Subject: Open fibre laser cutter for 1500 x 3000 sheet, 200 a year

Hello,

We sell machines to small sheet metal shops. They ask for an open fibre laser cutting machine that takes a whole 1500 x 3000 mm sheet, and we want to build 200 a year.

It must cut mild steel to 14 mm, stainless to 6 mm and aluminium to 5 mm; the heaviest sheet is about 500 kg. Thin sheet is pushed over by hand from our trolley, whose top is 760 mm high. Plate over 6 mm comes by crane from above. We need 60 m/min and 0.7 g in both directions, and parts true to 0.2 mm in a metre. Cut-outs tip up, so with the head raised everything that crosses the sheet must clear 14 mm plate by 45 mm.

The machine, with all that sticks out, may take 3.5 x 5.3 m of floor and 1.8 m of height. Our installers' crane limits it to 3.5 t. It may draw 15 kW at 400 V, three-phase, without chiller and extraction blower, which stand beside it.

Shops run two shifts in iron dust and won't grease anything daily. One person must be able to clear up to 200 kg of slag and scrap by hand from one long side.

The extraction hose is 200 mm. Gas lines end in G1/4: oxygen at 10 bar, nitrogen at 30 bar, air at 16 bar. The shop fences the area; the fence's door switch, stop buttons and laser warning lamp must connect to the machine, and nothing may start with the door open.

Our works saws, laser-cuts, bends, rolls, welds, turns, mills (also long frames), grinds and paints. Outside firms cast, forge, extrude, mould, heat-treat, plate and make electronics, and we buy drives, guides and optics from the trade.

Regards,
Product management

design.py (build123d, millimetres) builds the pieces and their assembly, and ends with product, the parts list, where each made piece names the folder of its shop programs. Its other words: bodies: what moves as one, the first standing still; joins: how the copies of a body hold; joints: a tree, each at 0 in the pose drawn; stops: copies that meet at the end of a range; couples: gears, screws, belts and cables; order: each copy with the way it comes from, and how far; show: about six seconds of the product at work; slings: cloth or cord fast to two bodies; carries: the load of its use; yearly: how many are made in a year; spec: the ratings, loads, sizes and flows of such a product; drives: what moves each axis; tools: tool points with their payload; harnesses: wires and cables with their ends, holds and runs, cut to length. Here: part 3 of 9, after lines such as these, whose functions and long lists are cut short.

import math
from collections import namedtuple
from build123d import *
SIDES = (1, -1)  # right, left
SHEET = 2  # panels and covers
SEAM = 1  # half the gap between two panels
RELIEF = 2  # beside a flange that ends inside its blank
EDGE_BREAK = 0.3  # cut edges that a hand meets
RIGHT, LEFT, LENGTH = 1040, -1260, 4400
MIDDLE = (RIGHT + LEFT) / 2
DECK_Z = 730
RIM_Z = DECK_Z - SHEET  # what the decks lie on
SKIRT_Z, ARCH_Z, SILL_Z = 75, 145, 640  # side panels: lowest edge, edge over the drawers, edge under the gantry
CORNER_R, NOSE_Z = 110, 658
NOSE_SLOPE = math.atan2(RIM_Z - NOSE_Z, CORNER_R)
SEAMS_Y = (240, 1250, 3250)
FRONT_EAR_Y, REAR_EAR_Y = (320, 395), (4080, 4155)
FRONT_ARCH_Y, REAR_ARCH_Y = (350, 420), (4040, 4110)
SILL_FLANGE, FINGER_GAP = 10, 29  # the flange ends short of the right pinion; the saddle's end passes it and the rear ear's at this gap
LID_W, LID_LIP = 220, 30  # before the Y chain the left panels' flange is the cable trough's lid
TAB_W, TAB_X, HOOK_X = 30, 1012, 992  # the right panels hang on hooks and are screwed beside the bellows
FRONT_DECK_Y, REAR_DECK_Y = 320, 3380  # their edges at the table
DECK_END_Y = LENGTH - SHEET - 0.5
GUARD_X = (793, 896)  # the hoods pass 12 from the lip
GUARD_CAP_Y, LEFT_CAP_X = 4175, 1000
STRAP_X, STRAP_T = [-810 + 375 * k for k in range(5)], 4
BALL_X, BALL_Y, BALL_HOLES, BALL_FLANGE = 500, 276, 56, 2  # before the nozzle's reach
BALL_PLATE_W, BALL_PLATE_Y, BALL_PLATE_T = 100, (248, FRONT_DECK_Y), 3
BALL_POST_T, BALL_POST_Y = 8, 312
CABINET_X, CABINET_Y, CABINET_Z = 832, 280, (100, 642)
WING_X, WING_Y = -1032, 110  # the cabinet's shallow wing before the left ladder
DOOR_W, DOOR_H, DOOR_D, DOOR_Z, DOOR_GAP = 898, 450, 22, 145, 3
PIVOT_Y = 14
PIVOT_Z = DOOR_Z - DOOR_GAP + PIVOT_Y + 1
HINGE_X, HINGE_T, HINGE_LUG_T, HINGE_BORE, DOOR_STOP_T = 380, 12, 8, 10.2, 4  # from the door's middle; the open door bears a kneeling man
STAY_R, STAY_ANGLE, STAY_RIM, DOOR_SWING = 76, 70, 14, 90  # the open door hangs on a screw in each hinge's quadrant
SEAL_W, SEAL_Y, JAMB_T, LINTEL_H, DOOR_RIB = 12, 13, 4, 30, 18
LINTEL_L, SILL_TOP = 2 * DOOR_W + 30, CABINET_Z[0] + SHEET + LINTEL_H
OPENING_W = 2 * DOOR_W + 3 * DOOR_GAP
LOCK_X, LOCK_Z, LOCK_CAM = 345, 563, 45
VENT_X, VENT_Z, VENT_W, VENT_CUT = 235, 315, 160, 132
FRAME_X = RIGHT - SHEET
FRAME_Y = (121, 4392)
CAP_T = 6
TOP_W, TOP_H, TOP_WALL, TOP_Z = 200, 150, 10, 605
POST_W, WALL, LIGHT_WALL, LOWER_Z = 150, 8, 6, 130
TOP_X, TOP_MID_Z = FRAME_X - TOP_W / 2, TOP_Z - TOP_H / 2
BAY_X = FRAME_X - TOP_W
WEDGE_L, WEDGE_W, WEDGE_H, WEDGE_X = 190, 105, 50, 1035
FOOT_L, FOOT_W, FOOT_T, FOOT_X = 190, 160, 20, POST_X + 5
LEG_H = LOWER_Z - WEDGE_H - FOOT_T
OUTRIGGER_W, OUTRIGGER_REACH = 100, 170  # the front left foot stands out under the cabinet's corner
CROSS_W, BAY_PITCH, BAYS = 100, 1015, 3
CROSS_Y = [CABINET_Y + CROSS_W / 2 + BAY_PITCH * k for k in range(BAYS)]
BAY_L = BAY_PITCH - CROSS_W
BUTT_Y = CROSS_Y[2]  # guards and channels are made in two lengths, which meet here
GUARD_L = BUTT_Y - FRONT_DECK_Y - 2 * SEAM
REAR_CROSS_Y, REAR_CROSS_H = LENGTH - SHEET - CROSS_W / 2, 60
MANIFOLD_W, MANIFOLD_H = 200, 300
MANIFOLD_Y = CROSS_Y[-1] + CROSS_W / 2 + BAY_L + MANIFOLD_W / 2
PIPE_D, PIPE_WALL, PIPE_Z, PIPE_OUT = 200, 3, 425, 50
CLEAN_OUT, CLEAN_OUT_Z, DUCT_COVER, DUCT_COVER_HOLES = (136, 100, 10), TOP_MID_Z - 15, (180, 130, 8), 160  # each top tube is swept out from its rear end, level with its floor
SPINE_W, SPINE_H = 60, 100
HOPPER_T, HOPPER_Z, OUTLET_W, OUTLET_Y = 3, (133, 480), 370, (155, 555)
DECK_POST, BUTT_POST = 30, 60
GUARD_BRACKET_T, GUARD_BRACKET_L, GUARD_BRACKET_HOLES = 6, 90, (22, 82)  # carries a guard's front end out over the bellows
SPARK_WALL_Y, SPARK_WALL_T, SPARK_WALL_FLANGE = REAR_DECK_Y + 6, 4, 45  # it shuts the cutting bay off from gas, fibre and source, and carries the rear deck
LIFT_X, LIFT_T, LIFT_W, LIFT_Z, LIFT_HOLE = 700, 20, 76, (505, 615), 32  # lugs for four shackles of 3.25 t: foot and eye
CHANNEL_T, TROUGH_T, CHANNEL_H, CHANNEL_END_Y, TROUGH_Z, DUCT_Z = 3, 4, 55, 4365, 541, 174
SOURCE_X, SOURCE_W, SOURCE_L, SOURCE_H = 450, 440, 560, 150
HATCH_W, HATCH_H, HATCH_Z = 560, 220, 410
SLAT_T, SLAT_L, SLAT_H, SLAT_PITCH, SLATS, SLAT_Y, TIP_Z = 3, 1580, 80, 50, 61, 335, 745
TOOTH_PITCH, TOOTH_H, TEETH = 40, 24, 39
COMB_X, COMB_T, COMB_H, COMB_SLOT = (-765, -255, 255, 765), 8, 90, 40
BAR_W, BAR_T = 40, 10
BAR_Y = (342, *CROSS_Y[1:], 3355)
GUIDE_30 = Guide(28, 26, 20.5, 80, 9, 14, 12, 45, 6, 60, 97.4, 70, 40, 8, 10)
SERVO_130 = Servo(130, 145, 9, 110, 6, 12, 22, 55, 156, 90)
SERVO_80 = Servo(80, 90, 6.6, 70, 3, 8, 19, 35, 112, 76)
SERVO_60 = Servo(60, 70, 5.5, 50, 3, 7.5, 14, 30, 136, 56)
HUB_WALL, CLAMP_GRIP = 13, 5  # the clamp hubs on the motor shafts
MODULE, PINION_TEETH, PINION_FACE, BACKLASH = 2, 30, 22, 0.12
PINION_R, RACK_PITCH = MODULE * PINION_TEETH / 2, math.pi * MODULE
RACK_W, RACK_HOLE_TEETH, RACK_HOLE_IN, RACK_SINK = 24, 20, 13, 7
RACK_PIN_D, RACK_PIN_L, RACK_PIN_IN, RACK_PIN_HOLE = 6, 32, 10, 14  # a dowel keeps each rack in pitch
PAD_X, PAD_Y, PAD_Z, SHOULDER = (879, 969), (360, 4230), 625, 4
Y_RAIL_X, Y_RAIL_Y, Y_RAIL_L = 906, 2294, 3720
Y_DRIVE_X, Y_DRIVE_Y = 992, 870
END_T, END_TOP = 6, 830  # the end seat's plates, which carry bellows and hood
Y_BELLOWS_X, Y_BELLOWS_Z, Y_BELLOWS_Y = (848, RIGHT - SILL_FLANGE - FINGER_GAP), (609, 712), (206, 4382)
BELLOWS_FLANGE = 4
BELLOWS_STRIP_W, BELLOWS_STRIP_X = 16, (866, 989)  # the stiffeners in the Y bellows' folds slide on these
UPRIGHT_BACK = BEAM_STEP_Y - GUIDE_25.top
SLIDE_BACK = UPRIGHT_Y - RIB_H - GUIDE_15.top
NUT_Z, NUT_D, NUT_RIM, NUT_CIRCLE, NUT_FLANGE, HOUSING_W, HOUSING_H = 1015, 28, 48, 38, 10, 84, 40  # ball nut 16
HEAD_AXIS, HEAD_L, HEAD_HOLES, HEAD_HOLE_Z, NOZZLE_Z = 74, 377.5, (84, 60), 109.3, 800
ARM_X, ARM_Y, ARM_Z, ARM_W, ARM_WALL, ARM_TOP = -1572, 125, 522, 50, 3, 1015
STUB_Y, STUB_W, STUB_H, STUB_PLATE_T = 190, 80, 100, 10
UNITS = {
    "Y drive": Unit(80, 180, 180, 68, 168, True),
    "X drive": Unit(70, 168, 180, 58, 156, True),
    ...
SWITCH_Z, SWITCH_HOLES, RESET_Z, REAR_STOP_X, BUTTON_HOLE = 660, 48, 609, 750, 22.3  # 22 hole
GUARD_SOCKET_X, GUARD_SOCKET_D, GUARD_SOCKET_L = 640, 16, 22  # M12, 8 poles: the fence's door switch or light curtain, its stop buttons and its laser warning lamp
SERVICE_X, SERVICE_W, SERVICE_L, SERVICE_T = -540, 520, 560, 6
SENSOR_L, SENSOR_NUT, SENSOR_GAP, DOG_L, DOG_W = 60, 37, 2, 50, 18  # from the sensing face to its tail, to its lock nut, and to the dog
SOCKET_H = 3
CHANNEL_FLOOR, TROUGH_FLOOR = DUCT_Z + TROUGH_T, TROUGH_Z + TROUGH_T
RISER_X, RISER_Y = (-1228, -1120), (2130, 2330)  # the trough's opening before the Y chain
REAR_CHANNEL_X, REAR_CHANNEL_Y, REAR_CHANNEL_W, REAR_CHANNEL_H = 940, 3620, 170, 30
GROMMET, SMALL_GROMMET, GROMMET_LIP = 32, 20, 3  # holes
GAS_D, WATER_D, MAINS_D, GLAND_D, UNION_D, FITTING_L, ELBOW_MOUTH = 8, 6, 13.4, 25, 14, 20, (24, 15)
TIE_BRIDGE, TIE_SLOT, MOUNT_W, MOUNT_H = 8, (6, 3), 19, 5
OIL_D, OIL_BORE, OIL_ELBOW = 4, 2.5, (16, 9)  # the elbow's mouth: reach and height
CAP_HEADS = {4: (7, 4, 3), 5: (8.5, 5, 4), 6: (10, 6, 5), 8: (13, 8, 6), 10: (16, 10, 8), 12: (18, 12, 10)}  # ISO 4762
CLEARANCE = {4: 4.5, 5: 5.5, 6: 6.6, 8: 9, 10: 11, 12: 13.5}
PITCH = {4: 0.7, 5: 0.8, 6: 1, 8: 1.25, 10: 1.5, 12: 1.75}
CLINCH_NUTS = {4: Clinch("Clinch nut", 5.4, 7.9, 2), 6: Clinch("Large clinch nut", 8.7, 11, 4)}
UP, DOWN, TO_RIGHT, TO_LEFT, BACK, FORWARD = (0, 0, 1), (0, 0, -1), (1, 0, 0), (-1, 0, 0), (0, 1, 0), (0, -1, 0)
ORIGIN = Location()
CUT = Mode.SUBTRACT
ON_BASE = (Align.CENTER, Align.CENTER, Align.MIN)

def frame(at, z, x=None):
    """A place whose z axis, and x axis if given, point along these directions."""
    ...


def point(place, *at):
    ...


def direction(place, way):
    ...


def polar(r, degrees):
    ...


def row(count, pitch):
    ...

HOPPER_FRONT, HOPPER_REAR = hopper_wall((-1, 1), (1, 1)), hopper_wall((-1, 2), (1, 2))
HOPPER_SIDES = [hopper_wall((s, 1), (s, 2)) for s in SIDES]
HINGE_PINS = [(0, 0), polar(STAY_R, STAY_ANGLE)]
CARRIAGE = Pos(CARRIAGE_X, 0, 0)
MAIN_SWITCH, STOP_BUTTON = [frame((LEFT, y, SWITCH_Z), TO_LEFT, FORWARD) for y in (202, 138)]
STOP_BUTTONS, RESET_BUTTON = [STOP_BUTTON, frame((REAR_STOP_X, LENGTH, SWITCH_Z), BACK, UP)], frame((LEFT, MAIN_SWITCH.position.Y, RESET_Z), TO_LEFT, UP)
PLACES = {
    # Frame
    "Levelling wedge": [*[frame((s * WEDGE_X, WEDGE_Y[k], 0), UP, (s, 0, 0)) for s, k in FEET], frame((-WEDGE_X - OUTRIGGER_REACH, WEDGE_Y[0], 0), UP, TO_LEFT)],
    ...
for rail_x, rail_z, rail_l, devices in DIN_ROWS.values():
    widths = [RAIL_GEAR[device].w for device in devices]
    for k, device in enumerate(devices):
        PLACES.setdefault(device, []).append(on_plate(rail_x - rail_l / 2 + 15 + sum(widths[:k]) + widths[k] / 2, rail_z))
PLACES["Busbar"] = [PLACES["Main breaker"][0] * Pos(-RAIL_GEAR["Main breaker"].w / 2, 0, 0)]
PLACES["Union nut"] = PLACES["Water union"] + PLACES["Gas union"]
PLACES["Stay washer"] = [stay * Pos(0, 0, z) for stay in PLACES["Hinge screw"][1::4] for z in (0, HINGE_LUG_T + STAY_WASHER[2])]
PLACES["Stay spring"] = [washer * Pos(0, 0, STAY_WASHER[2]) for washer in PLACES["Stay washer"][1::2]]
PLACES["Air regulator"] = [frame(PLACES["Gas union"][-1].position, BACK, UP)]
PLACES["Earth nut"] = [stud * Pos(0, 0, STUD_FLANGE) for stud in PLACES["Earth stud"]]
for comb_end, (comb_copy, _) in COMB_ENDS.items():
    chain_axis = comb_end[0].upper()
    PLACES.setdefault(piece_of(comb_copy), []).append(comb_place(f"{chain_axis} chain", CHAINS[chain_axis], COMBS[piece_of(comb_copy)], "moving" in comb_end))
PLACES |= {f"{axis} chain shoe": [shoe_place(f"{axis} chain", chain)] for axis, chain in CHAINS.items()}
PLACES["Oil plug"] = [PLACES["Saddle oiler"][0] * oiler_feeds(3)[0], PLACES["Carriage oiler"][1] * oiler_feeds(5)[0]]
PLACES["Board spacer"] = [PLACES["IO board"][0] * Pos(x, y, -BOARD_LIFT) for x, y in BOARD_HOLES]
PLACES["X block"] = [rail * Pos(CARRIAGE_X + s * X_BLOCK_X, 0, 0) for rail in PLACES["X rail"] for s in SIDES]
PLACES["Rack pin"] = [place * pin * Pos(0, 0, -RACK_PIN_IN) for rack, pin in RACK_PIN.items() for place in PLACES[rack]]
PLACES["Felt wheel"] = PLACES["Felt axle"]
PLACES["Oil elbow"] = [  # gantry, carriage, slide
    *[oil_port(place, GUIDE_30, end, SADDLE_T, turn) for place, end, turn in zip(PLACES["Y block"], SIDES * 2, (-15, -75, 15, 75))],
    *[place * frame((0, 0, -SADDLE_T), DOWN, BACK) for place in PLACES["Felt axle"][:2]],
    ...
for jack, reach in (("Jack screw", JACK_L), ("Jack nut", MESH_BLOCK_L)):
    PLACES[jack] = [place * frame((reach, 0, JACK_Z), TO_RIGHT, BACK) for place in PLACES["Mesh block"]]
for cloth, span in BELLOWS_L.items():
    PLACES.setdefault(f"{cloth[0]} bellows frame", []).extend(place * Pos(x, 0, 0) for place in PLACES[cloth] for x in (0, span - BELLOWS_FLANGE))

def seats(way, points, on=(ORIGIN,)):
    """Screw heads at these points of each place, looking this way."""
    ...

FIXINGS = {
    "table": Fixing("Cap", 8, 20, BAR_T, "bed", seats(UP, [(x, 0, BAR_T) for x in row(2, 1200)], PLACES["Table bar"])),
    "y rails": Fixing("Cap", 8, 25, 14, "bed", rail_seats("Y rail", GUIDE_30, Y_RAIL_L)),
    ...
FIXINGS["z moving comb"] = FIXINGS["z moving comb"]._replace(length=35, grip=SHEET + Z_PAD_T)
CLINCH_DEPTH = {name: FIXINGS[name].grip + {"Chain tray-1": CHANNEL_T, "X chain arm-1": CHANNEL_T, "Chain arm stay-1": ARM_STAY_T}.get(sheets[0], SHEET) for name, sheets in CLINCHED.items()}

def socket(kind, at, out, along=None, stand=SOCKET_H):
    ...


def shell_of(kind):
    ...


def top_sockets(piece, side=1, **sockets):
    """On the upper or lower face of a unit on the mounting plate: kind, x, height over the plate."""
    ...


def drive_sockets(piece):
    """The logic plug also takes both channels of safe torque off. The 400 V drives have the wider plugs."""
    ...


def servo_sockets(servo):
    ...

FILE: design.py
SOCKETS = {
    **{f"{axis} drive": drive_sockets(f"{axis} drive") for axis in "XYZ"},
    **{f"{axis} motor": servo_sockets(servo) for axis, servo in zip("XYZ", (SERVO_80, SERVO_130, SERVO_60))},
    "Computer": top_sockets("Computer", logic=("pluggable 5.08 2", -85, 50), bus_out=("RJ45", -45, 50), video=("HDMI", 15, 45), usb=("USB-A", 55, 45)) | top_sockets("Computer", -1, card=("D-sub 25", -50, 20)),
    "Height controller": top_sockets("Height controller", probe=("SMA", -60, 25), focus=("D-sub 9", -20, 25), bus_in=("RJ45", 20, 25), logic=("pluggable 5.08 2", 60, 25)),
    "Laser source": {name: socket(kind, (x, -SOURCE_L / 2, SOURCE_H / 2), FORWARD, TO_RIGHT) for name, kind, x in (("interlock", "M12 4", -110), ("safety", "M12 8", 10), ("control", "M12 5", 60), ("mains", "M23 4", 150))},
    "Cutting head": {"probe": socket("SMA", (44, 5, 170), UP), "focus": socket("M12 8", (0, 47, 190), UP, stand=14)},
    "Monitor": {name: socket(kind, (x, -70, 0), DOWN, TO_RIGHT) for name, kind, x in (("video", "HDMI", 0), ("usb", "USB-B", 22), ("logic", "barrel", -22))},
    "Gas valve": {"coil": socket("M12 4", (0, -17, 35), FORWARD, TO_RIGHT, 12)},
    "Oxygen regulator": {"control": socket("M12 4", (0, 0, UNITS["Oxygen regulator"].d - 12), UP, stand=12)},
    "Flow switch": {"contact": socket("M12 4", (0, 0, UNITS["Flow switch"].d - 12), UP, stand=12)},
    "Oil pump": {"coil": socket("M12 4", (-88, -62.5, 170), TO_LEFT)},
}
FIBRE_OUTLET = frame((-170, -SOURCE_L / 2 - 25, SOURCE_H / 2), FORWARD)
SOURCE_WATER = seats(BACK, [(x, SOURCE_L / 2, 40) for x in row(2, 60)])  # the chiller's hoses come through the hatch
SOCKETS["Laser source"]["chiller"] = socket("M12 4", (120, SOURCE_L / 2, 40), BACK, TO_RIGHT)  # the chiller's flow and heat contact: no beam unless it is closed
PUMP_OUTLETS = seats(TO_RIGHT, [(93, -62.5 + y, 170) for y in row(2, 20)])
HEAD_GAS, HEAD_WATER = Pos(-43, 0, 104), [Pos(x, 0, 331) for x in row(2, 62)]
PLUG_WATER = [frame((HEAD_WATER[0].position.X, 0, HEAD_L + z), way) for z, way in ((62, UP), (14, DOWN))]  # in, out
GAS_MOUTH, UNION_MOUTH = Pos(0, 0, FITTING_L), frame((0, 0, -FITTING_L), DOWN)
GAS_ELBOW_MOUTH, OIL_MOUTH = [frame((reach, 0, height), TO_RIGHT) for reach, height in (ELBOW_MOUTH, OIL_ELBOW)]
CLAMP_PITCH = 13
SWITCH_CLAMPS = [frame((s * 31, 0, -60), (s, 0, 0), BACK) for s in SIDES]  # out, in
TRANSFORMER_CLAMPS = [frame((x, -12, UNITS["Transformer"].d - 7), FORWARD, TO_RIGHT) for x in row(2, 50)]  # 400 V, 230 V
STOP_CLAMPS = STOP_BUTTON.inverse() * frame(point(STOP_BUTTON, 0, 0, -38) + Vector(DOWN) * 10, DOWN, BACK)
OIL_WAYS = {"Upright plate": [frame((x, UPRIGHT_BACK, 1105), FORWARD) for x in row(2, 156)], "Z slide": [frame((-50, SLIDE_BACK, NUT_Z + NUT_FLANGE / 2), FORWARD)]}


# ---------------------------------------------------------------- Features


def outline(points):
    """A flat face through corners (u, v) or (u, v, radius)."""
    spots, bends = [Vector(*p[:2]) for p in points], []
    for k, p in enumerate(points):
        at, radius = spots[k], p[2] if len(p) > 2 else 0
        before, after = (spots[k - 1] - at).normalized(), (spots[(k + 1) % len(spots)] - at).normalized()
        half = math.radians(before.get_angle(after)) / 2
        reach = radius / math.tan(half)
        crown = at + (before + after).normalized() * (radius / math.sin(half) - radius) if radius else None
        bends.append((at + before * reach, crown, at + after * reach))
    edges = []
    for (start, crown, end), following in zip(bends, bends[1:] + bends[:1]):
        if crown is not None:
            edges.append(Edge.make_three_point_arc(start, crown, end))
        if (following[0] - end).length > 0.001:
            edges.append(Edge.make_line(end, following[0]))
    return Face(Wire(edges))


def prism(axis, start, end, points, mode=Mode.ADD):
    """Extrudes an outline along X (points y, z), Y (x, z) or Z (x, y)."""
    plane, way = {"X": (Plane.YZ.offset(start), TO_RIGHT), "Y": (Plane.XZ.offset(-start), BACK), "Z": (Plane.XY.offset(start), UP)}[axis]
    extrude(plane * outline(points), amount=end - start, dir=way, mode=mode)


def oblong(w, h, r=0, u=0, v=0):
    return [(u + i * w / 2, v + j * h / 2, r) for i, j in ((-1, -1), (1, -1), (1, 1), (-1, 1))]


def handed(points, side):
    return [(side * p[0], *p[1:]) for p in points]


def folded(line, t=SHEET):
    """The section of bent sheet that lies to the left of this line. A third number is a bend's inside radius, else one thickness."""
    spots = [Vector(*p[:2]) for p in line]
    ways = [(b - a).normalized() for a, b in zip(spots, spots[1:])]
    near, far = [], []
    for p, at, before, after in zip(line, spots, ways[:1] + ways, ways + ways[-1:]):
        turn, inside = before.cross(after).Z, p[2] if len(p) > 2 else t
        across = at + Vector(UP).cross(before + after) * (t / (1 + before.dot(after)))
        radii = (0, 0) if abs(turn) < 0.001 else (inside + t, inside) if turn > 0 else (inside, inside + t)
        near.append((at.X, at.Y, radii[0]))
        far.append((across.X, across.Y, radii[1]))
    return near + far[::-1]


def block(x, y, z, mode=Mode.ADD):
    """A box between two values on each axis."""
    with Locations((sum(x) / 2, sum(y) / 2, sum(z) / 2)):
        Box(abs(x[1] - x[0]), abs(y[1] - y[0]), abs(z[1] - z[0]), mode=mode)


def about(size, middle=0):
    return middle - size / 2, middle + size / 2


def rod(d, start, end, places=(ORIGIN,), mode=Mode.ADD):
    """A cylinder along the z axis of each place."""
    with Locations(*[place * Pos(0, 0, start) for place in places]):
        Cylinder(d / 2, end - start, align=ON_BASE, mode=mode)


def bore(d, start, end, places=(ORIGIN,)):
    rod(d, start, end, places, CUT)


def spots(points):
    return [Pos(*p) for p in points]


def turned(profile):
    """Revolves a profile of (radius, z) about z."""
    revolve(Plane.XZ * outline(profile), Axis.Z)


def hexagon(flats):
    return [polar(flats / math.sqrt(3), 60 * k) for k in range(6)]


def tube(axis, start, end, w, h, wall):
    """Cold-formed hollow section, EN 10219."""
    prism(axis, start, end, oblong(w, h, 2 * wall))
    prism(axis, start, end, oblong(w - 2 * wall, h - 2 * wall, wall), CUT)


def pan(w, h, depth, t=SHEET):
    """A sheet on z = 0 with four flanges folded up, the corners relieved."""
    for axis, span, length in (("X", h, w), ("Y", w, h)):
        prism(axis, *about(length - 4 * t - 1), folded([(-span / 2, depth), (-span / 2, 0), (span / 2, 0), (span / 2, depth)], t))


def cut_edges(blank):
    """Where the two sides of a flat or bent sheet end."""
    sides = {}
    for face in blank.faces():
        for edge in face.edges():
            sides.setdefault(edge, []).append(face)
    skins, edges = list(blank.faces().sort_by(SortBy.AREA)[-2:]), []
    for skin in skins:
        for edge in skin.edges():
            other, at = next(face for face in sides[edge] if face != skin), edge.position_at(0.5)
            if skin.normal_at(at).dot(other.normal_at(at)) < 0.999:
                edges.append(edge)
            elif other not in skins:
                skins.append(other)
    return edges


def brushed(blank, edge_break, below=math.inf):
    """A sheet with its cut edges broken, or with no break as the laser leaves it. Round holes are drawn plain"""
    if not edge_break:
        return blank
    with BuildPart() as part:
        add(blank)
        chamfer([edge for edge in cut_edges(part.part) if not edge.is_closed and edge.center().Z < below], edge_break)
    return part.part


def screw_places(piece, name, copy=0):
    return [PLACES[piece][copy].inverse() * place for place in FIXINGS[name].places]


def clearance_holes(piece, *names):
    for name in names:
        bore(CLEARANCE[FIXINGS[name].d], -FIXINGS[name].grip, 0, screw_places(piece, name))


def counterbored_holes(piece, *names):
    clearance_holes(piece, *names)
    for name in names:
        head, height, _ = CAP_HEADS[FIXINGS[name].d]
        bore(head + 1, 0, height + 3, screw_places(piece, name))


def tapped_holes(piece, *names):
    for name in names:
        screw = FIXINGS[name]
        bore(screw.d, -screw.length - max(3 * PITCH[screw.d], 3), -screw.grip, screw_places(piece, name))


def rack_pin_places(piece):
    k = ("Rail pad right", "Rail pad left", "Beam").index(piece)
    return [PLACES[piece][0].inverse() * pin * Pos(0, 0, RACK_PIN_IN) for pin in PLACES["Rack pin"][2 * k:2 * k + 2]]


def rack_pin_holes(piece):
    bore(RACK_PIN_D, -RACK_PIN_HOLE, 0, rack_pin_places(piece))


def sensor_holes(piece):
    """M12 x 1."""
    bore(12, -SENSOR_NUT, 0, [PLACES[piece][0].inverse() * place for place in PLACES["Limit sensor"]])


def oil_holes(piece, depth):
    """M6."""
    bore(6, -depth, 0, [PLACES[piece][0].inverse() * place for place in PLACES["Oil elbow"]])


def clinch_holes(piece, *names):
    for name in names:
        bore(CLINCH_NUTS[FIXINGS[name].d].hole, -CLINCH_DEPTH[name], -FIXINGS[name].grip, screw_places(piece, name))


def sockets(piece):
    for kind, mouth in SOCKETS[piece].values():
        w, h, depth, _ = shell_of(kind)
        if h:
            extrude(mouth * outline(oblong(w + 3, h + 3, 1)), amount=SOCKET_H, dir=direction(mouth, DOWN))
            extrude(mouth * outline(oblong(w, h)), amount=depth, dir=direction(mouth, DOWN), mode=CUT)
        else:
            rod(w + 3, -15, 0, [mouth])
            bore(w, -depth, 0, [mouth])
            rod(w - 5, -depth, -1.5, [mouth])  # contact insert
        if kind.startswith("D-sub"):
            extrude(mouth * outline(oblong(w - 2, h - 2, 2)), amount=depth, dir=direction(mouth, DOWN))


def wire_entries(d, count, pitch, rows):
    bore(d, -8, 0, seats(UP, [(x, 0, 0) for x in row(count, pitch)], rows))


def tie_slots(piece, slot=TIE_SLOT):
    """Two slots leave a bridge for each cable tie."""
    bridges([PLACES[piece][0].inverse() * place for copy, place in TIES if copy == f"{piece}-1"], slot)


def bridges(places, slot=TIE_SLOT):
    for place in places:
        with Locations(*[place * Pos(0, y, 0) for y in about(TIE_BRIDGE + slot[1])]):
            Box(*slot, 2 * SERVICE_T, mode=CUT)


def way_holes(piece, d, *fittings, t=SHEET):
    bore(d, -t, 0, [PLACES[piece][0].inverse() * place for fitting in fittings for place in PLACES[fitting]])


def oil_ways(piece, d, t):
    """The oil lines pass here."""
    bore(d, 0, t, [PLACES[piece][0].inverse() * CARRIAGE * place for place in OIL_WAYS[piece]])


def clamp_holes(d, places):
    """For a screw across a slit."""
    bore(CAP_HEADS[d][0] + 0.5, 0, 30, places)
    bore(CLEARANCE[d], -CLAMP_GRIP, 0, places)
    bore(d, -30, 0, places)


# ---------------------------------------------------------------- Frame

FRAME_L = FRAME_Y[1] - FRAME_Y[0]
FUME_WINDOW = (170, 100, 10)  # the two together are wider than the pipe
FUME_PORT_W = (100, 80, 60)  # narrower toward the manifold, so that each bay gets a third of the flow
FUME_PORTS = [oblong(w, 50, 10, bay + BAY_PITCH / 2 + y - FRAME_Y[0]) for bay, w in zip(CROSS_Y, FUME_PORT_W) for y in row(3, 280)] + [oblong(*FUME_WINDOW, MANIFOLD_Y - FRAME_Y[0])]


def top_tube(piece, side, fixing):
    """It carries a Y rail and leads the fume from its ports to the manifold"""
    with BuildPart() as part:
        tube("Y", 0, FRAME_L, TOP_W, TOP_H, TOP_WALL)
        for port in FUME_PORTS:
            prism("X", *about(2 * TOP_WALL + 2, -side * TOP_W / 2), port, CUT)
        tapped_holes(piece, *fixing)
    return part.part


def make_top_tube_right():
    return top_tube("Top tube right", 1, ("tabs",))


def make_top_tube_left():
    return top_tube("Top tube left", -1, ("channels",))

def frame_tube(axis, span, w, h, piece=None, *fixings, wall=WALL):
    with BuildPart() as part:
        tube(axis, *span, w, h, wall)
        tapped_holes(piece, *fixings)
    return part.part


def make_lower_tube_right():
    return frame_tube("Y", (0, FRAME_L), POST_W, POST_W, "Lower tube right", "hook pegs")


def make_lower_tube_left():
    return frame_tube("Y", (0, FRAME_L), POST_W, POST_W, "Lower tube left", "channels")


def make_post():
    return frame_tube("Z", (0, TOP_Z - TOP_H - LOWER_Z - POST_W), POST_W, POST_W)


def make_leg():
    return frame_tube("Z", (0, LEG_H), POST_W, POST_W)


def make_outrigger():
    with BuildPart() as part:
        Box(POST_W + OUTRIGGER_REACH, OUTRIGGER_W, LEG_H)
    return part.part


LOWER_SPAN, UPPER_SPAN = about(2 * (FRAME_X - POST_W)), about(2 * BAY_X)


def make_front_lower_tube():
    return frame_tube("X", LOWER_SPAN, CROSS_W, POST_W, "Front lower tube", "plate")


def make_lower_cross_tube():
    return frame_tube("X", LOWER_SPAN, CROSS_W, POST_W)


def make_shelf_tube():
    return frame_tube("X", LOWER_SPAN, CROSS_W, POST_W, "Shelf tube", "source", "service plate", "end panel")


def make_front_upper_tube():
    return frame_tube("X", UPPER_SPAN, CROSS_W, TOP_H, "Front upper tube", "plate", "table", "frame earth")


def make_upper_cross_tube():
    return frame_tube("X", UPPER_SPAN, CROSS_W, TOP_H, "Upper cross tube", "table")


def make_rear_upper_tube():
    return frame_tube("X", UPPER_SPAN, CROSS_W, REAR_CROSS_H, "Rear upper tube", "end panel", "oil pump", wall=LIGHT_WALL)


def make_spine():
    return frame_tube("Y", (0, BAY_L), SPINE_W, SPINE_H, wall=LIGHT_WALL)


def make_console_stub():
    return frame_tube("X", (LEFT + SHEET + STUB_PLATE_T + FRAME_X, 0), STUB_W, STUB_H, wall=LIGHT_WALL)


def make_stub_plate():
    with BuildPart() as part:
        prism("X", 0, STUB_PLATE_T, oblong(STUB_W + 10, STUB_H + 20, 5))
        tapped_holes("Stub plate", "arm")
    return part.part


def make_manifold():
    with BuildPart() as part:
        tube("X", *about(2 * (BAY_X - CAP_T)), MANIFOLD_W, MANIFOLD_H, WALL)
        bore(PIPE_D - 2 * PIPE_WALL, -WALL, 0, [PLACES["Manifold"][0].inverse() * PLACES["Fume pipe"][0]])
        tapped_holes("Manifold", "table")
    return part.part


def make_manifold_end():
    with BuildPart() as part:
        prism("X", *about(CAP_T), oblong(MANIFOLD_W, MANIFOLD_H, 2 * WALL))
        prism("X", *about(CAP_T), oblong(*FUME_WINDOW, 0, (MANIFOLD_H - TOP_H) / 2), CUT)
    return part.part


def make_fume_pipe():
    with BuildPart() as part:  # its end takes a hose of 200
        length = LENGTH + PIPE_OUT - MANIFOLD_Y - MANIFOLD_W / 2
        rod(PIPE_D, 0, length)
        bore(PIPE_D - 2 * PIPE_WALL, 0, length)
    return part.part


def make_top_cap():
    with BuildPart() as part:
        prism("Y", 0, CAP_T, oblong(TOP_W, TOP_H, 2 * TOP_WALL))
    return part.part


def make_duct_cap():
    with BuildPart() as part:
        prism("Y", 0, CAP_T, oblong(TOP_W, TOP_H, 2 * TOP_WALL))
        prism("Y", 0, CAP_T, oblong(*CLEAN_OUT, 0, CLEAN_OUT_Z - TOP_MID_Z), CUT)
        tapped_holes("Duct cap", "duct covers")
    return part.part


def make_duct_cover():
    with BuildPart() as part:  # the suction draws it tight
        prism("Y", 0, SHEET, oblong(*DUCT_COVER))
        clearance_holes("Duct cover", "duct covers")
    return part.part


def make_lower_cap():
    with BuildPart() as part:
        prism("Y", 0, CAP_T, oblong(POST_W, POST_W, 2 * WALL))
        bore(5, -SHEET - CAP_T, 0, screw_places("Lower cap", "end panel", 1))  # M5, used on the rear ones
    return part.part


def make_foot_plate():
    with BuildPart() as part:
        prism("Z", 0, FOOT_T, oblong(FOOT_L, FOOT_W, 5))
        bore(24, 0, FOOT_T)  # vents the leg
    return part.part


def make_lifting_lug():
    """Two stand under the front bellows, two under the rear deck"""
    foot, r = LIFT_Z[0] - LIFT_Z[1], LIFT_W / 2
    with BuildPart() as part:
        prism("X", *about(LIFT_T), [(0, foot), (0, r, 25), (-LIFT_W, r, r), (-LIFT_W, -r / 2, r), (-LIFT_T, foot)])
        bore(LIFT_HOLE, *about(LIFT_T), [frame((0, -r, 0), TO_RIGHT)])
    return part.part


def hopper_plate(wall):
    points, plane = wall
    with BuildPart() as part:
        prism("Z", *about(HOPPER_T), [tuple(plane.to_local_coords(p))[:2] for p in points])
    return part.part


def make_hopper_front():
    return hopper_plate(HOPPER_FRONT)


def make_hopper_rear():
    return hopper_plate(HOPPER_REAR)


def make_hopper_side():
    return hopper_plate(HOPPER_SIDES[0])


def pad_seats(side):
    """The sections milled out of a rail pad for rail and rack, each against a shoulder."""
    seat, rail, rack = PAD_Z - TOP_Z, GUIDE_30.w / 2, Y_DRIVE_X - PINION_R + MODULE - RACK_W - Y_RAIL_X
    spans = ((-rail, rail + 6), (rack, PAD_X[1] - Y_RAIL_X + SHOULDER))
    return [handed([(a, seat), (b, seat), (b, seat + 2 * SHOULDER), (a, seat + 2 * SHOULDER)], side) for a, b in spans]


def rail_pad(piece, side):
    with BuildPart() as part:  # milled after welding
        block([side * (x - Y_RAIL_X) for x in PAD_X], (0, PAD_Y[1] - PAD_Y[0]), (0, PAD_Z + SHOULDER - TOP_Z))
        for seat in pad_seats(side):
            prism("Y", 0, PAD_Y[1] - PAD_Y[0], seat, CUT)
        tapped_holes(piece, "y rails", "y racks", "y stops", "y dogs")  # rail bed 30
        rack_pin_holes(piece)
    return part.part


def make_rail_pad_right():
    return rail_pad("Rail pad right", 1)


def make_rail_pad_left():
    return rail_pad("Rail pad left", -1)


Y_BELLOWS_W, Y_BELLOWS_H = Y_BELLOWS_X[1] - Y_BELLOWS_X[0], Y_BELLOWS_Z[1] - Y_BELLOWS_Z[0]


def make_bellows_anchor():
    with BuildPart() as part:
        block(about(Y_BELLOWS_W), (0, END_T), (0, Y_BELLOWS_Z[1] - TOP_Z))
        block(about(DECK_POST), (0, END_T), (0, RIM_Z - TOP_Z))  # the deck's corner lies on it
        clearance_holes("Bellows anchor", "y anchors")
    return part.part


def make_bellows_strip():
    with BuildPart() as part:  # bright flat bar
        Box(BELLOWS_STRIP_W, Y_BELLOWS_Y[1] - Y_BELLOWS_Y[0] - BELLOWS_FLANGE, Y_BELLOWS_Z[0] - TOP_Z, align=ON_BASE)
    return part.part


def make_deck_post():
    with BuildPart() as part:
        Box(DECK_POST, DECK_POST, RIM_Z - TOP_Z, align=ON_BASE)
        tapped_holes("Deck post", "front deck")
    return part.part


def make_butt_post():
    with BuildPart() as part:  # under the joint of a guard's two lengths
        Box(DECK_POST, BUTT_POST, RIM_Z - TOP_Z, align=ON_BASE)
        tapped_holes("Butt post", "guards")
    return part.part


def make_guard_bracket():
    with BuildPart() as part:
        prism("Y", *about(DECK_POST), folded([(GUARD_BRACKET_L, RIM_Z - TOP_Z), (0, RIM_Z - TOP_Z, 9), (0, 0)], GUARD_BRACKET_T))
        tapped_holes("Guard bracket", "guards")
    return part.part


def make_spark_wall():
    top = RIM_Z - TOP_Z
    with BuildPart() as part:
        prism("X", *about(2 * (GUARD_X[0] - 3 * SHEET)), folded([(SPARK_WALL_FLANGE, top), (0, top), (0, 0)], SPARK_WALL_T))
        tapped_holes("Spark wall", "rear deck")
    return part.part


def make_ball_post():
    with BuildPart() as part:
        prism("X", *about(80), folded([(BALL_POST_Y - BALL_Y, 0), (BALL_POST_Y - BALL_Y, RIM_Z - TOP_Z, 12), (-20, RIM_Z - TOP_Z)], BALL_POST_T))
        tapped_holes("Ball post", "balls")
    return part.part


def make_levelling_wedge():
    half = WEDGE_L / 2
    with BuildPart() as part:
        prism("Y", *about(WEDGE_W), [(-half, 0), (half, 0), (half, 16), (-half, 30)])  # base
        prism("Y", *about(WEDGE_W - 25), [(15 - half, 26), (half - 60, 18), (half - 60, WEDGE_H), (15 - half, WEDGE_H)])  # wedge
        prism("X", half - 18, half - 4, [(-26, 14), (26, 14), (16, WEDGE_H, 8), (-16, WEDGE_H, 8)])  # lug
        screw = [frame((0, 0, 33), TO_RIGHT)]
        rod(12, half - 60, half + 18, screw)
        for x in (half - 28, half - 4):  # nuts
            prism("X", x, x + 10, [(y, z + 33) for y, z in hexagon(18)])
    return part.part


# ---------------------------------------------------------------- Table


def make_slat():
    root = SLAT_H - TOOTH_H
    teeth = [(x + u, v) for x in row(TEETH, TOOTH_PITCH) for u, v in ((2 - TOOTH_PITCH / 2, root), (-1, SLAT_H), (1, SLAT_H), (TOOTH_PITCH / 2 - 2, root))]
    with BuildPart() as part:
        prism("Y", *about(SLAT_T), [(-SLAT_L / 2, 0), (-SLAT_L / 2, root), *teeth, (SLAT_L / 2, root), (SLAT_L / 2, 0)])
    return part.part


def make_slat_comb():
    slot, floor = (SLAT_T + 0.6) / 2, COMB_H - COMB_SLOT
    start, end = BAR_Y[0] - BAR_W / 2 - SLAT_Y, BAR_Y[-1] + BAR_W / 2 - SLAT_Y
    slots = [(k * SLAT_PITCH + u, v) for k in range(SLATS) for u, v in ((-slot, COMB_H), (-slot, floor), (slot, floor), (slot, COMB_H))]
    with BuildPart() as part:
        prism("X", *about(COMB_T), [(start, 0), (start, COMB_H), *slots, (end, COMB_H), (end, 0)])
    return part.part


def make_table_bar():
    with BuildPart() as part:
        Box(SLAT_L - 10, BAR_W, BAR_T, align=ON_BASE)
        clearance_holes("Table bar", "table")
    return part.part


def make_ball_plate():
    with BuildPart() as part:
        prism("Z", 0, BALL_PLATE_T, oblong(BALL_PLATE_W, BALL_PLATE_Y[1] - BALL_PLATE_Y[0], 3))
        clearance_holes("Ball plate", "balls")
    return part.part


def make_loading_ball():
    with BuildPart() as part:
        prism("Z", 0, BALL_FLANGE, [(-44, 0, 8), (0, -26, 21), (44, 0, 8), (0, 26, 21)])  # two-hole flange
        turned([(0, BALL_FLANGE), (20, BALL_FLANGE), (20, 10), (12, 16), (0, 16)])
        with Locations((0, 0, 11)):
            Sphere(10)
        clearance_holes("Loading ball", "balls")
    return part.part


# ---------------------------------------------------------------- Panels and decks


def side_channel(piece, z, start, end, *fixings):
    outer, inner = LEFT + SHEET, -FRAME_X
    with BuildPart() as part:
        prism("Y", start, end, folded([(outer, z + CHANNEL_H), (outer, z), (inner, z), (inner, z + CHANNEL_H)], TROUGH_T))
        clearance_holes(piece, "channels")
        tapped_holes(piece, "panels", *fixings)
        prism("Z", TROUGH_Z, TROUGH_FLOOR, oblong(RISER_X[1] - RISER_X[0], RISER_Y[1] - RISER_Y[0], 15, sum(RISER_X) / 2, sum(RISER_Y) / 2), CUT)
        tie_slots(piece, (TIE_SLOT[0], TROUGH_T))
    return part.part


def make_chain_trough(edge_break=EDGE_BREAK):
    return brushed(side_channel("Chain trough", TROUGH_Z, BUTT_Y + SEAM, CHANNEL_END_Y, "y fixed comb", "y chain shoe"), edge_break)


def make_front_trough():
    return side_channel("Front trough", TROUGH_Z, SEAMS_Y[0] + 20, BUTT_Y - SEAM)


def make_cable_channel():
    return side_channel("Cable channel", DUCT_Z, BUTT_Y + SEAM, CHANNEL_END_Y)


def make_front_channel():
    return side_channel("Front channel", DUCT_Z, CORNER_R + 20, BUTT_Y - SEAM, "shell")


def make_rear_channel():
    front, rear = about(REAR_CHANNEL_W)
    with BuildPart() as part:
        prism("X", -REAR_CHANNEL_X, REAR_CHANNEL_X, folded([(front, REAR_CHANNEL_H), (front, 0), (rear, 0), (rear, REAR_CHANNEL_H)], CHANNEL_T))
        tie_slots("Rear channel")
    return part.part


def side_panel(points, flange, lid_end=None):
    """A flat panel on the right side, its top edge folded in between two values of y."""
    sill = [(RIGHT, SILL_Z - SILL_FLANGE), (RIGHT, SILL_Z)]
    with BuildPart() as part:
        prism("X", FRAME_X, RIGHT, points)
        block((FRAME_X, RIGHT), (flange[0] - RELIEF, flange[1] + RELIEF), (SILL_Z - 3 * SHEET, SILL_Z), CUT)
        prism("Y", *flange, folded([*sill, (RIGHT - SILL_FLANGE, SILL_Z)]))
        if lid_end:
            prism("Y", flange[0], lid_end, folded([*sill, (RIGHT - LID_W, SILL_Z), (RIGHT - LID_W, SILL_Z - LID_LIP)]))
    return part.part


def left_hand(panel, piece):
    with BuildPart() as part:
        add(panel)
        mirror(about=Plane.YZ.offset(MIDDLE), mode=Mode.REPLACE)
        clearance_holes(piece, "panels", "corner")
    return part.part


def front_panel(lid):
    start, end = SEAMS_Y[0] + SEAM, SEAMS_Y[1] - SEAM
    lower = [(start, SKIRT_Z), (FRONT_ARCH_Y[0], SKIRT_Z), (FRONT_ARCH_Y[1], ARCH_Z), (end, ARCH_Z)]
    upper = [(end, SILL_Z), (FRONT_EAR_Y[1], SILL_Z), (FRONT_EAR_Y[0], RIM_Z), (start, RIM_Z)]
    return side_panel(lower + upper, (FRONT_EAR_Y[1] + 10, end), end if lid else None)


def make_front_panel_right(edge_break=EDGE_BREAK):
    return brushed(front_panel(lid=False), edge_break)


def make_front_panel_left(edge_break=EDGE_BREAK):
    return brushed(left_hand(front_panel(lid=True), "Front panel left"), edge_break)


def middle_panel(lid):
    start, end = SEAMS_Y[1] + SEAM, SEAMS_Y[2] - SEAM
    return side_panel([(start, ARCH_Z), (end, ARCH_Z), (end, SILL_Z), (start, SILL_Z)], (start, end), BUTT_Y if lid else None)


def make_middle_panel_right(edge_break=EDGE_BREAK):
    return brushed(middle_panel(lid=False), edge_break)


def make_middle_panel_left(edge_break=EDGE_BREAK):
    return brushed(left_hand(middle_panel(lid=True), "Middle panel left"), edge_break)


def make_rear_panel_right(edge_break=EDGE_BREAK):
    start, foot, crest = SEAMS_Y[2] + SEAM, Vector(0, REAR_EAR_Y[0], SILL_Z), Vector(0, REAR_EAR_Y[1], RIM_Z)
    lower = [(start, ARCH_Z), (REAR_ARCH_Y[0], ARCH_Z), (REAR_ARCH_Y[1], SKIRT_Z), (LENGTH, SKIRT_Z)]
    upper = [(LENGTH, RIM_Z), (crest.Y, RIM_Z), (foot.Y, SILL_Z), (start, SILL_Z)]
    panel, slope, run = side_panel(lower + upper, (start, foot.Y - 20)), Plane(origin=foot, x_dir=TO_LEFT, z_dir=crest - foot), (crest - foot).length
    with BuildPart() as part:  # the ear's sloping edge is folded in like the sill
        add(panel)
        extrude(slope.offset(10 - RELIEF) * outline(oblong(4 * SHEET, 6 * SHEET, 0, -RIGHT)), amount=run, dir=slope.z_dir, mode=CUT)
        extrude(slope.offset(10) * outline(folded([(SILL_FLANGE - RIGHT, 0), (-RIGHT, 0), (-RIGHT, -SILL_FLANGE)])), amount=run - 10, dir=slope.z_dir)
    return brushed(part.part, edge_break)


def make_rear_panel_left(edge_break=EDGE_BREAK):
    return brushed(left_hand(make_rear_panel_right(edge_break=0), "Rear panel left"), edge_break)


def tab(x, toe, hole):
    with BuildPart() as part:
        prism("Y", *about(TAB_W), folded([(-toe, 0), (FRAME_X - x, 0), (FRAME_X - x, 25)]))
        with BuildSketch():  # a slot takes up the scatter of welding
            SlotCenterToCenter(3, hole, rotation=90)
        extrude(amount=SHEET, mode=CUT)
    return part.part


def make_panel_tab():
    return tab(TAB_X, 7, CLEARANCE[5])


def make_panel_hook():
    return tab(HOOK_X, 10, CAP_HEADS[5][0] + 0.5)


def make_end_panel(edge_break=EDGE_BREAK):
    with BuildPart() as part:
        prism("Z", SKIRT_Z, RIM_Z, folded([(RIGHT - SHEET, LENGTH), (LEFT + SHEET, LENGTH), (LEFT + SHEET, LENGTH - 30)]))
        block((LEFT, -LEFT_CAP_X), (LENGTH - 30, LENGTH), (SILL_Z, RIM_Z), CUT)
        prism("Y", LENGTH - SHEET, LENGTH, oblong(HATCH_W, HATCH_H, 10, SOURCE_X, HATCH_Z), CUT)
        bore(PIPE_D + 6, 0, LENGTH, PLACES["Fume pipe"])
        bore(BUTTON_HOLE, -SHEET, 0, STOP_BUTTONS[1:])
        bore(9, 0, LENGTH - Y_BELLOWS_Y[1], FIXINGS["y anchors"].places)  # the way to the bellows' screws
        for x in about(2 * TOP_X):
            prism("Y", LENGTH - SHEET, LENGTH, oblong(*CLEAN_OUT, x, CLEAN_OUT_Z), CUT)
        clearance_holes("End panel", "end panel", "oil pump", "duct covers")
        clinch_holes("End panel", "hatch", "corner")
        for d, fitting in ((SMALL_GROMMET, "Small grommet"), (GLAND_D + 0.5, "Mains gland"), (UNION_D + 0.5, "Union nut"), (GUARD_SOCKET_D + 0.3, "Guard socket")):
            way_holes("End panel", d, fitting)
    return brushed(part.part, edge_break)


def make_hatch(edge_break=EDGE_BREAK):
    with BuildPart() as part:
        prism("Y", 0, SHEET, oblong(HATCH_W + 40, HATCH_H + 40, 8))
        with BuildSketch(Plane.XZ):
            with GridLocations(120, 20, 4, 7):
                SlotOverall(100, 6)
        extrude(amount=-SHEET, mode=CUT)
        clearance_holes("Hatch", "hatch")
        bore(22, 0, 50, [PLACES["Hatch"][0].inverse() * PLACES["Laser source"][0] * port for port in (*SOURCE_WATER, SOCKETS["Laser source"]["chiller"][1])])
    return brushed(part.part, edge_break)


GUARD_LIP, GUARD_WALL = [(GUARD_X[1], DECK_Z - 10), (GUARD_X[1], DECK_Z)], [(GUARD_X[0], DECK_Z), (GUARD_X[0], TOP_Z + 15)]


def front_guard(piece, side):
    with BuildPart() as part:  # keeps sparks off the Y bellows
        prism("Y", *about(GUARD_L), handed(folded(GUARD_LIP + GUARD_WALL), side))
        clearance_holes(piece, "guards")
    return part.part


def make_front_guard_right(edge_break=EDGE_BREAK):
    return brushed(front_guard("Front guard right", 1), edge_break)


def make_front_guard_left(edge_break=EDGE_BREAK):
    return brushed(front_guard("Front guard left", -1), edge_break)


def guard(piece, side, cap_x):
    """The guard's rear length, which widens into the corner's cap."""
    outer = GUARD_X[1]
    with BuildPart() as part:
        prism("Y", BUTT_Y + SEAM, DECK_END_Y, handed(folded([(outer - 3 * SHEET, DECK_Z), *GUARD_WALL]), side))
        prism("Y", BUTT_Y + SEAM, GUARD_CAP_Y - RELIEF, handed(folded([*GUARD_LIP, (outer - 20, DECK_Z)]), side))
        block((side * (outer - 20), side * cap_x), (GUARD_CAP_Y, DECK_END_Y), (RIM_Z, DECK_Z))
        clearance_holes(piece, "guards")
    return part.part


def make_guard_right(edge_break=EDGE_BREAK):
    return brushed(guard("Guard right", 1, RIGHT), edge_break)


def make_guard_left(edge_break=EDGE_BREAK):
    return brushed(guard("Guard left", -1, LEFT_CAP_X), edge_break)


def make_front_deck(edge_break=EDGE_BREAK):
    with BuildPart() as part:
        block((LEFT, RIGHT), (CORNER_R, FRONT_DECK_Y), (RIM_Z, DECK_Z))
        block(about(SLAT_L + 2 * RELIEF), (FRONT_DECK_Y - 3 * SHEET, FRONT_DECK_Y), (RIM_Z, DECK_Z), CUT)
        prism("X", *about(SLAT_L), folded([(FRONT_DECK_Y, TOP_Z + 15), (FRONT_DECK_Y, DECK_Z), (FRONT_DECK_Y - 10, DECK_Z)]))
        apron = [(FRONT_EAR_Y[1] + 8, SILL_Z + SHEET), (FRONT_DECK_Y + 2 * SHEET, DECK_Z), (FRONT_DECK_Y - 10, DECK_Z)]  # shuts the main switch in
        prism("X", LEFT + 2 * SHEET, LEFT + LID_W + 10, folded(apron))
        clearance_holes("Front deck", "front deck", "straps", "balls")
    return brushed(part.part, edge_break)


def make_rear_deck():
    with BuildPart() as part:
        pan(2 * (GUARD_X[0] - SEAM), DECK_END_Y - REAR_DECK_Y, 25)
        clearance_holes("Rear deck", "rear deck")
    return part.part


def make_nose(edge_break=EDGE_BREAK):
    run, straight = CORNER_R / math.cos(NOSE_SLOPE), RIGHT - LEFT - 2 * CORNER_R
    with BuildPart() as part:
        with BuildSketch():
            with Locations(*[(x, run) for x in about(straight)]):
                Ellipse(CORNER_R, run)
            Rectangle(straight, run, align=(Align.CENTER, Align.MIN))
            Rectangle(2 * straight, run, align=(Align.CENTER, Align.MIN), mode=Mode.INTERSECT)
        extrude(amount=SHEET)
        clearance_holes("Nose", "straps")
    return brushed(part.part, edge_break)


# ---------------------------------------------------------------- Cabinet

ARM_CABLE_WAY = frame((LEFT, ARM_Y + 3, ARM_Z), TO_RIGHT)


def make_front_shell(edge_break=EDGE_BREAK):
    end, inside = SEAMS_Y[0] - SEAM, CORNER_R - SHEET
    with BuildPart() as part:
        prism("Z", SKIRT_Z, RIM_Z, folded([(LEFT, end), (LEFT, 0, inside), (RIGHT, 0, inside), (RIGHT, end)]))
        block((LEFT + CORNER_R, RIGHT - CORNER_R), (0, SHEET), (NOSE_Z, RIM_Z), CUT)
        for x, side in zip((RIGHT - CORNER_R, LEFT + CORNER_R), SIDES):  # round each corner the top edge climbs with the nose
            edge = []
            for angle in range(0, 91, 10):
                forward, outward = polar(1, angle)
                radial = Vector(side * outward, -forward)
                plane = Plane(origin=(x, CORNER_R, RIM_Z - (RIM_Z - NOSE_Z) * forward), x_dir=radial, z_dir=radial.cross(Vector(UP)))
                edge.append(plane * outline(oblong(20, 100, 0, CORNER_R, 50)))
            loft(edge, mode=CUT)
        prism("Y", 0, SHEET, oblong(OPENING_W, DOOR_H + 2 * DOOR_GAP, 1, MIDDLE, DOOR_Z + DOOR_H / 2), CUT)
        bore(30, 0, SHEET, [ARM_CABLE_WAY])
        bore(12, -SHEET, 0, [MAIN_SWITCH])
        bore(BUTTON_HOLE, -SHEET, 0, [STOP_BUTTON, RESET_BUTTON])
        clearance_holes("Front shell", "shell", "arm", "main switch")
    return brushed(part.part, edge_break, below=SILL_Z)  # nose and deck cover the top edge


def make_cabinet():
    low, high = CABINET_Z
    with BuildPart() as part:
        prism("X", -CABINET_X, CABINET_X, folded([(SHEET, low), (CABINET_Y, low), (CABINET_Y, high), (SHEET, high)]))
        for z in (low, high - SHEET):
            block((WING_X, -CABINET_X), (SHEET, WING_Y), (z, z + SHEET))
        clearance_holes("Cabinet", "plate", "frame earth")
    return part.part


CABINET_INSIDE_Z, CABINET_SIDE_Y = (CABINET_Z[0] + SHEET, CABINET_Z[1] - SHEET), CABINET_Y - SHEET
CABINET_SIDE = [(SHEET, CABINET_INSIDE_Z[0]), *[(CABINET_SIDE_Y, z, SHEET) for z in CABINET_INSIDE_Z], (SHEET, CABINET_INSIDE_Z[1])]  # welded all round


def make_cabinet_side_right():
    with BuildPart() as part:
        prism("X", CABINET_X - SHEET, CABINET_X, CABINET_SIDE)
    return part.part


def make_cabinet_side_left():
    with BuildPart() as part:
        prism("Z", *CABINET_INSIDE_Z, folded([(-CABINET_X, CABINET_SIDE_Y), (-CABINET_X, WING_Y), (WING_X, WING_Y), (WING_X, SHEET)]))
        prism("X", WING_X, 0, CABINET_SIDE, Mode.INTERSECT)
        way_holes("Cabinet side left", GROMMET, "Grommet")  # the grommets are packed with sealing putty once the cables are in
    return part.part


def make_lintel():
    """The locks' cams close behind it. The same tube is the sill, which spreads the hinges' load along the cabinet's floor"""
    return frame_tube("X", about(LINTEL_L), DOOR_D - SHEET, LINTEL_H, wall=SHEET)


def make_door_stop():
    with BuildPart() as part:
        prism("Y", 0, DOOR_STOP_T, oblong(40, 50, 3, 0, 5))
    return part.part


def make_deck_strap():
    knee, foot = (SHEET, NOSE_Z + SHEET * math.tan(NOSE_SLOPE)), CABINET_Z[1] + STRAP_T
    with BuildPart() as part:
        prism("X", *about(30), folded([(272, foot), (245, foot), (245, RIM_Z), (CORNER_R, RIM_Z), knee, (SHEET, CABINET_Z[1])], STRAP_T))
        tapped_holes("Deck strap", "straps")
    return part.part


def make_deck_tab():
    with BuildPart() as part:
        prism("Z", -6, 0, oblong(30, 110))
        tapped_holes("Deck tab", "front deck")
    return part.part


def make_hinge_arm():
    floor, sill, (ear_y, ear_z) = CABINET_INSIDE_Z[0] - PIVOT_Z, DOOR_D - PIVOT_Y, HINGE_PINS[1]
    knuckle = [(-10, -9, 8), (6, -9, 3), (8.5, -6.5), (14, -6.5), (14, -15), (sill, -20)]  # the door's lower bend swings round it
    with BuildPart() as part:
        prism("X", *about(HINGE_T), [*knuckle, (sill, floor), (66, floor), (ear_y + 11, ear_z + 13, 11), (ear_y - 11, ear_z + 13, 11)])
        bore(HINGE_SCREW[2], *about(HINGE_T), seats(TO_RIGHT, [(0, *pin) for pin in HINGE_PINS]))  # M8
    return part.part


def make_hinge_lug():
    skin, flange, rim, play = SHEET - PIVOT_Y, DOOR_Z + SHEET - PIVOT_Z, STAY_R + STAY_RIM, 1
    rib, top = skin + DOOR_RIB, LOCK_Z - 40 - PIVOT_Z
    heel, crown = polar(rim, STAY_ANGLE - DOOR_SWING - 13), (rib, math.sqrt(rim**2 - rib**2))
    with BuildPart() as part:  # it runs on up the door as a rib
        with BuildSketch(Plane.YZ):
            with BuildLine():
                Polyline(crown, (rib, top), (skin, top), (skin, flange + SHEET), (skin + SHEET, flange), (DOOR_D - PIVOT_Y, flange), heel)
                RadiusArc(crown, heel, rim)
            make_face()
            Circle(HINGE_BORE / 2, mode=CUT)
            with BuildLine(mode=Mode.PRIVATE):
                way = CenterArc((0, 0), STAY_R, STAY_ANGLE - DOOR_SWING + math.degrees(play / STAY_R), DOOR_SWING)
            SlotArc(way, HINGE_SCREW[0] + 2 * play, mode=CUT)
        extrude(amount=HINGE_LUG_T / 2, both=True)
    return part.part


def make_jamb():
    with BuildPart() as part:
        block(about(JAMB_T), (0, DOOR_D - SHEET), (SILL_TOP - DOOR_Z, DOOR_H + DOOR_GAP))
    return part.part


def door_seal(*sides):
    """One strip over the top and down these sides, squeezed from 4.5 into the door's gap"""
    with BuildPart() as part:
        block(about(DOOR_W), (DOOR_H / 2, DOOR_H / 2 + DOOR_GAP), about(SEAL_W, SEAL_Y))
        for side in sides:
            block(about(DOOR_GAP, -side * (DOOR_W + DOOR_GAP) / 2), (-DOOR_H / 2, DOOR_H / 2 + DOOR_GAP), about(SEAL_W, SEAL_Y))
    return part.part


def make_door_seal_right():
    return door_seal(*SIDES)


def make_door_seal_left():
    return door_seal(-1)


def make_sill_seal():
    with BuildPart() as part:  # the doors squeeze it from 20
        Box(OPENING_W, DOOR_D - SHEET, DOOR_Z - SILL_TOP, align=ON_BASE)
    return part.part


def door(side):
    middle = DOOR_Z + DOOR_H / 2
    with BuildPart() as part:
        pan(DOOR_W, DOOR_H, DOOR_D)
        for x in about(2 * HINGE_X):  # the lower flange passes the hinge arms
            block(about(HINGE_T + 2, x), (-DOOR_H / 2, SHEET - DOOR_H / 2), (3 * SHEET, DOOR_D), CUT)
        prism("Z", 0, SHEET, oblong(VENT_CUT, VENT_CUT, 0, -side * VENT_X, VENT_Z - middle), CUT)
        for x in about(2 * LOCK_X):
            with BuildSketch(Plane.XY.shift_origin((x, LOCK_Z - middle, 0))):
                Circle(19.2 / 2)
                Rectangle(16.2, 20, mode=Mode.INTERSECT)
            extrude(amount=SHEET, mode=CUT)
    return part.part


def make_door_right():
    return door(1)


def make_door_left():
    return door(-1)


def make_lock_barrel():
    with BuildPart() as part:
        rod(19, -DOOR_D, 0)
        Box(20, 16, 2 * DOOR_D, mode=Mode.INTERSECT)
        turned([(0, 0), (13, 0), (13, 2), (11.5, 3.5), (0, 3.5)])
        bore(13.1, -DOOR_D, 3.5)
    return part.part


CAM_Z = -DOOR_D - 0.8


def make_lock_plug():
    with BuildPart() as part:
        rod(13, CAM_Z, 3.5)
        block(about(2.3), about(7.8), (-11, 3.5), CUT)  # keyway
        bore(5, CAM_Z, CAM_Z + 9)
    return part.part


def make_lock_cam():
    with BuildPart() as part:  # with its screw
        prism("Z", CAM_Z - 2, CAM_Z, [(-8, -8, 8), (LOCK_CAM, -8, 3), (LOCK_CAM, 8, 3), (-8, 8, 8)])
        prism("Z", CAM_Z - 5.5, CAM_Z - 2, hexagon(8))
        rod(5, CAM_Z, CAM_Z + 7)
    return part.part


def make_lock_nut():
    with BuildPart() as part:
        prism("Z", -SHEET - 3, -SHEET, hexagon(22))
        bore(19.1, -SHEET - 3, 0)
    return part.part


def vent(fan):
    with BuildPart() as part:
        prism("Z", 0, 12, oblong(VENT_W, VENT_W, 8))
        chamfer(part.edges().group_by(Axis.Z)[-1], 4)
        with Locations((0, 0, 12)):
            with GridLocations(1, 10, 1, 13):
                Box(VENT_CUT - 6, 5, 14, mode=CUT)  # louvres
        block(about(VENT_CUT - 0.4), about(VENT_CUT - 0.4), (-18, 0))
        for side in SIDES:  # catches behind the door
            prism("Y", *about(30), handed([(VENT_CUT / 2 - 1, -SHEET), (VENT_CUT / 2 + 0.6, -SHEET), (VENT_CUT / 2 - 1, -12)], side))
        if fan:
            prism("Z", -62, -18, oblong(120, 120, 6))
            bore(115, -62, -14)
            rod(46, -62, -14)
    return part.part

def make_filter_fan():
    return vent(True)


def make_outlet_filter():
    return vent(False)
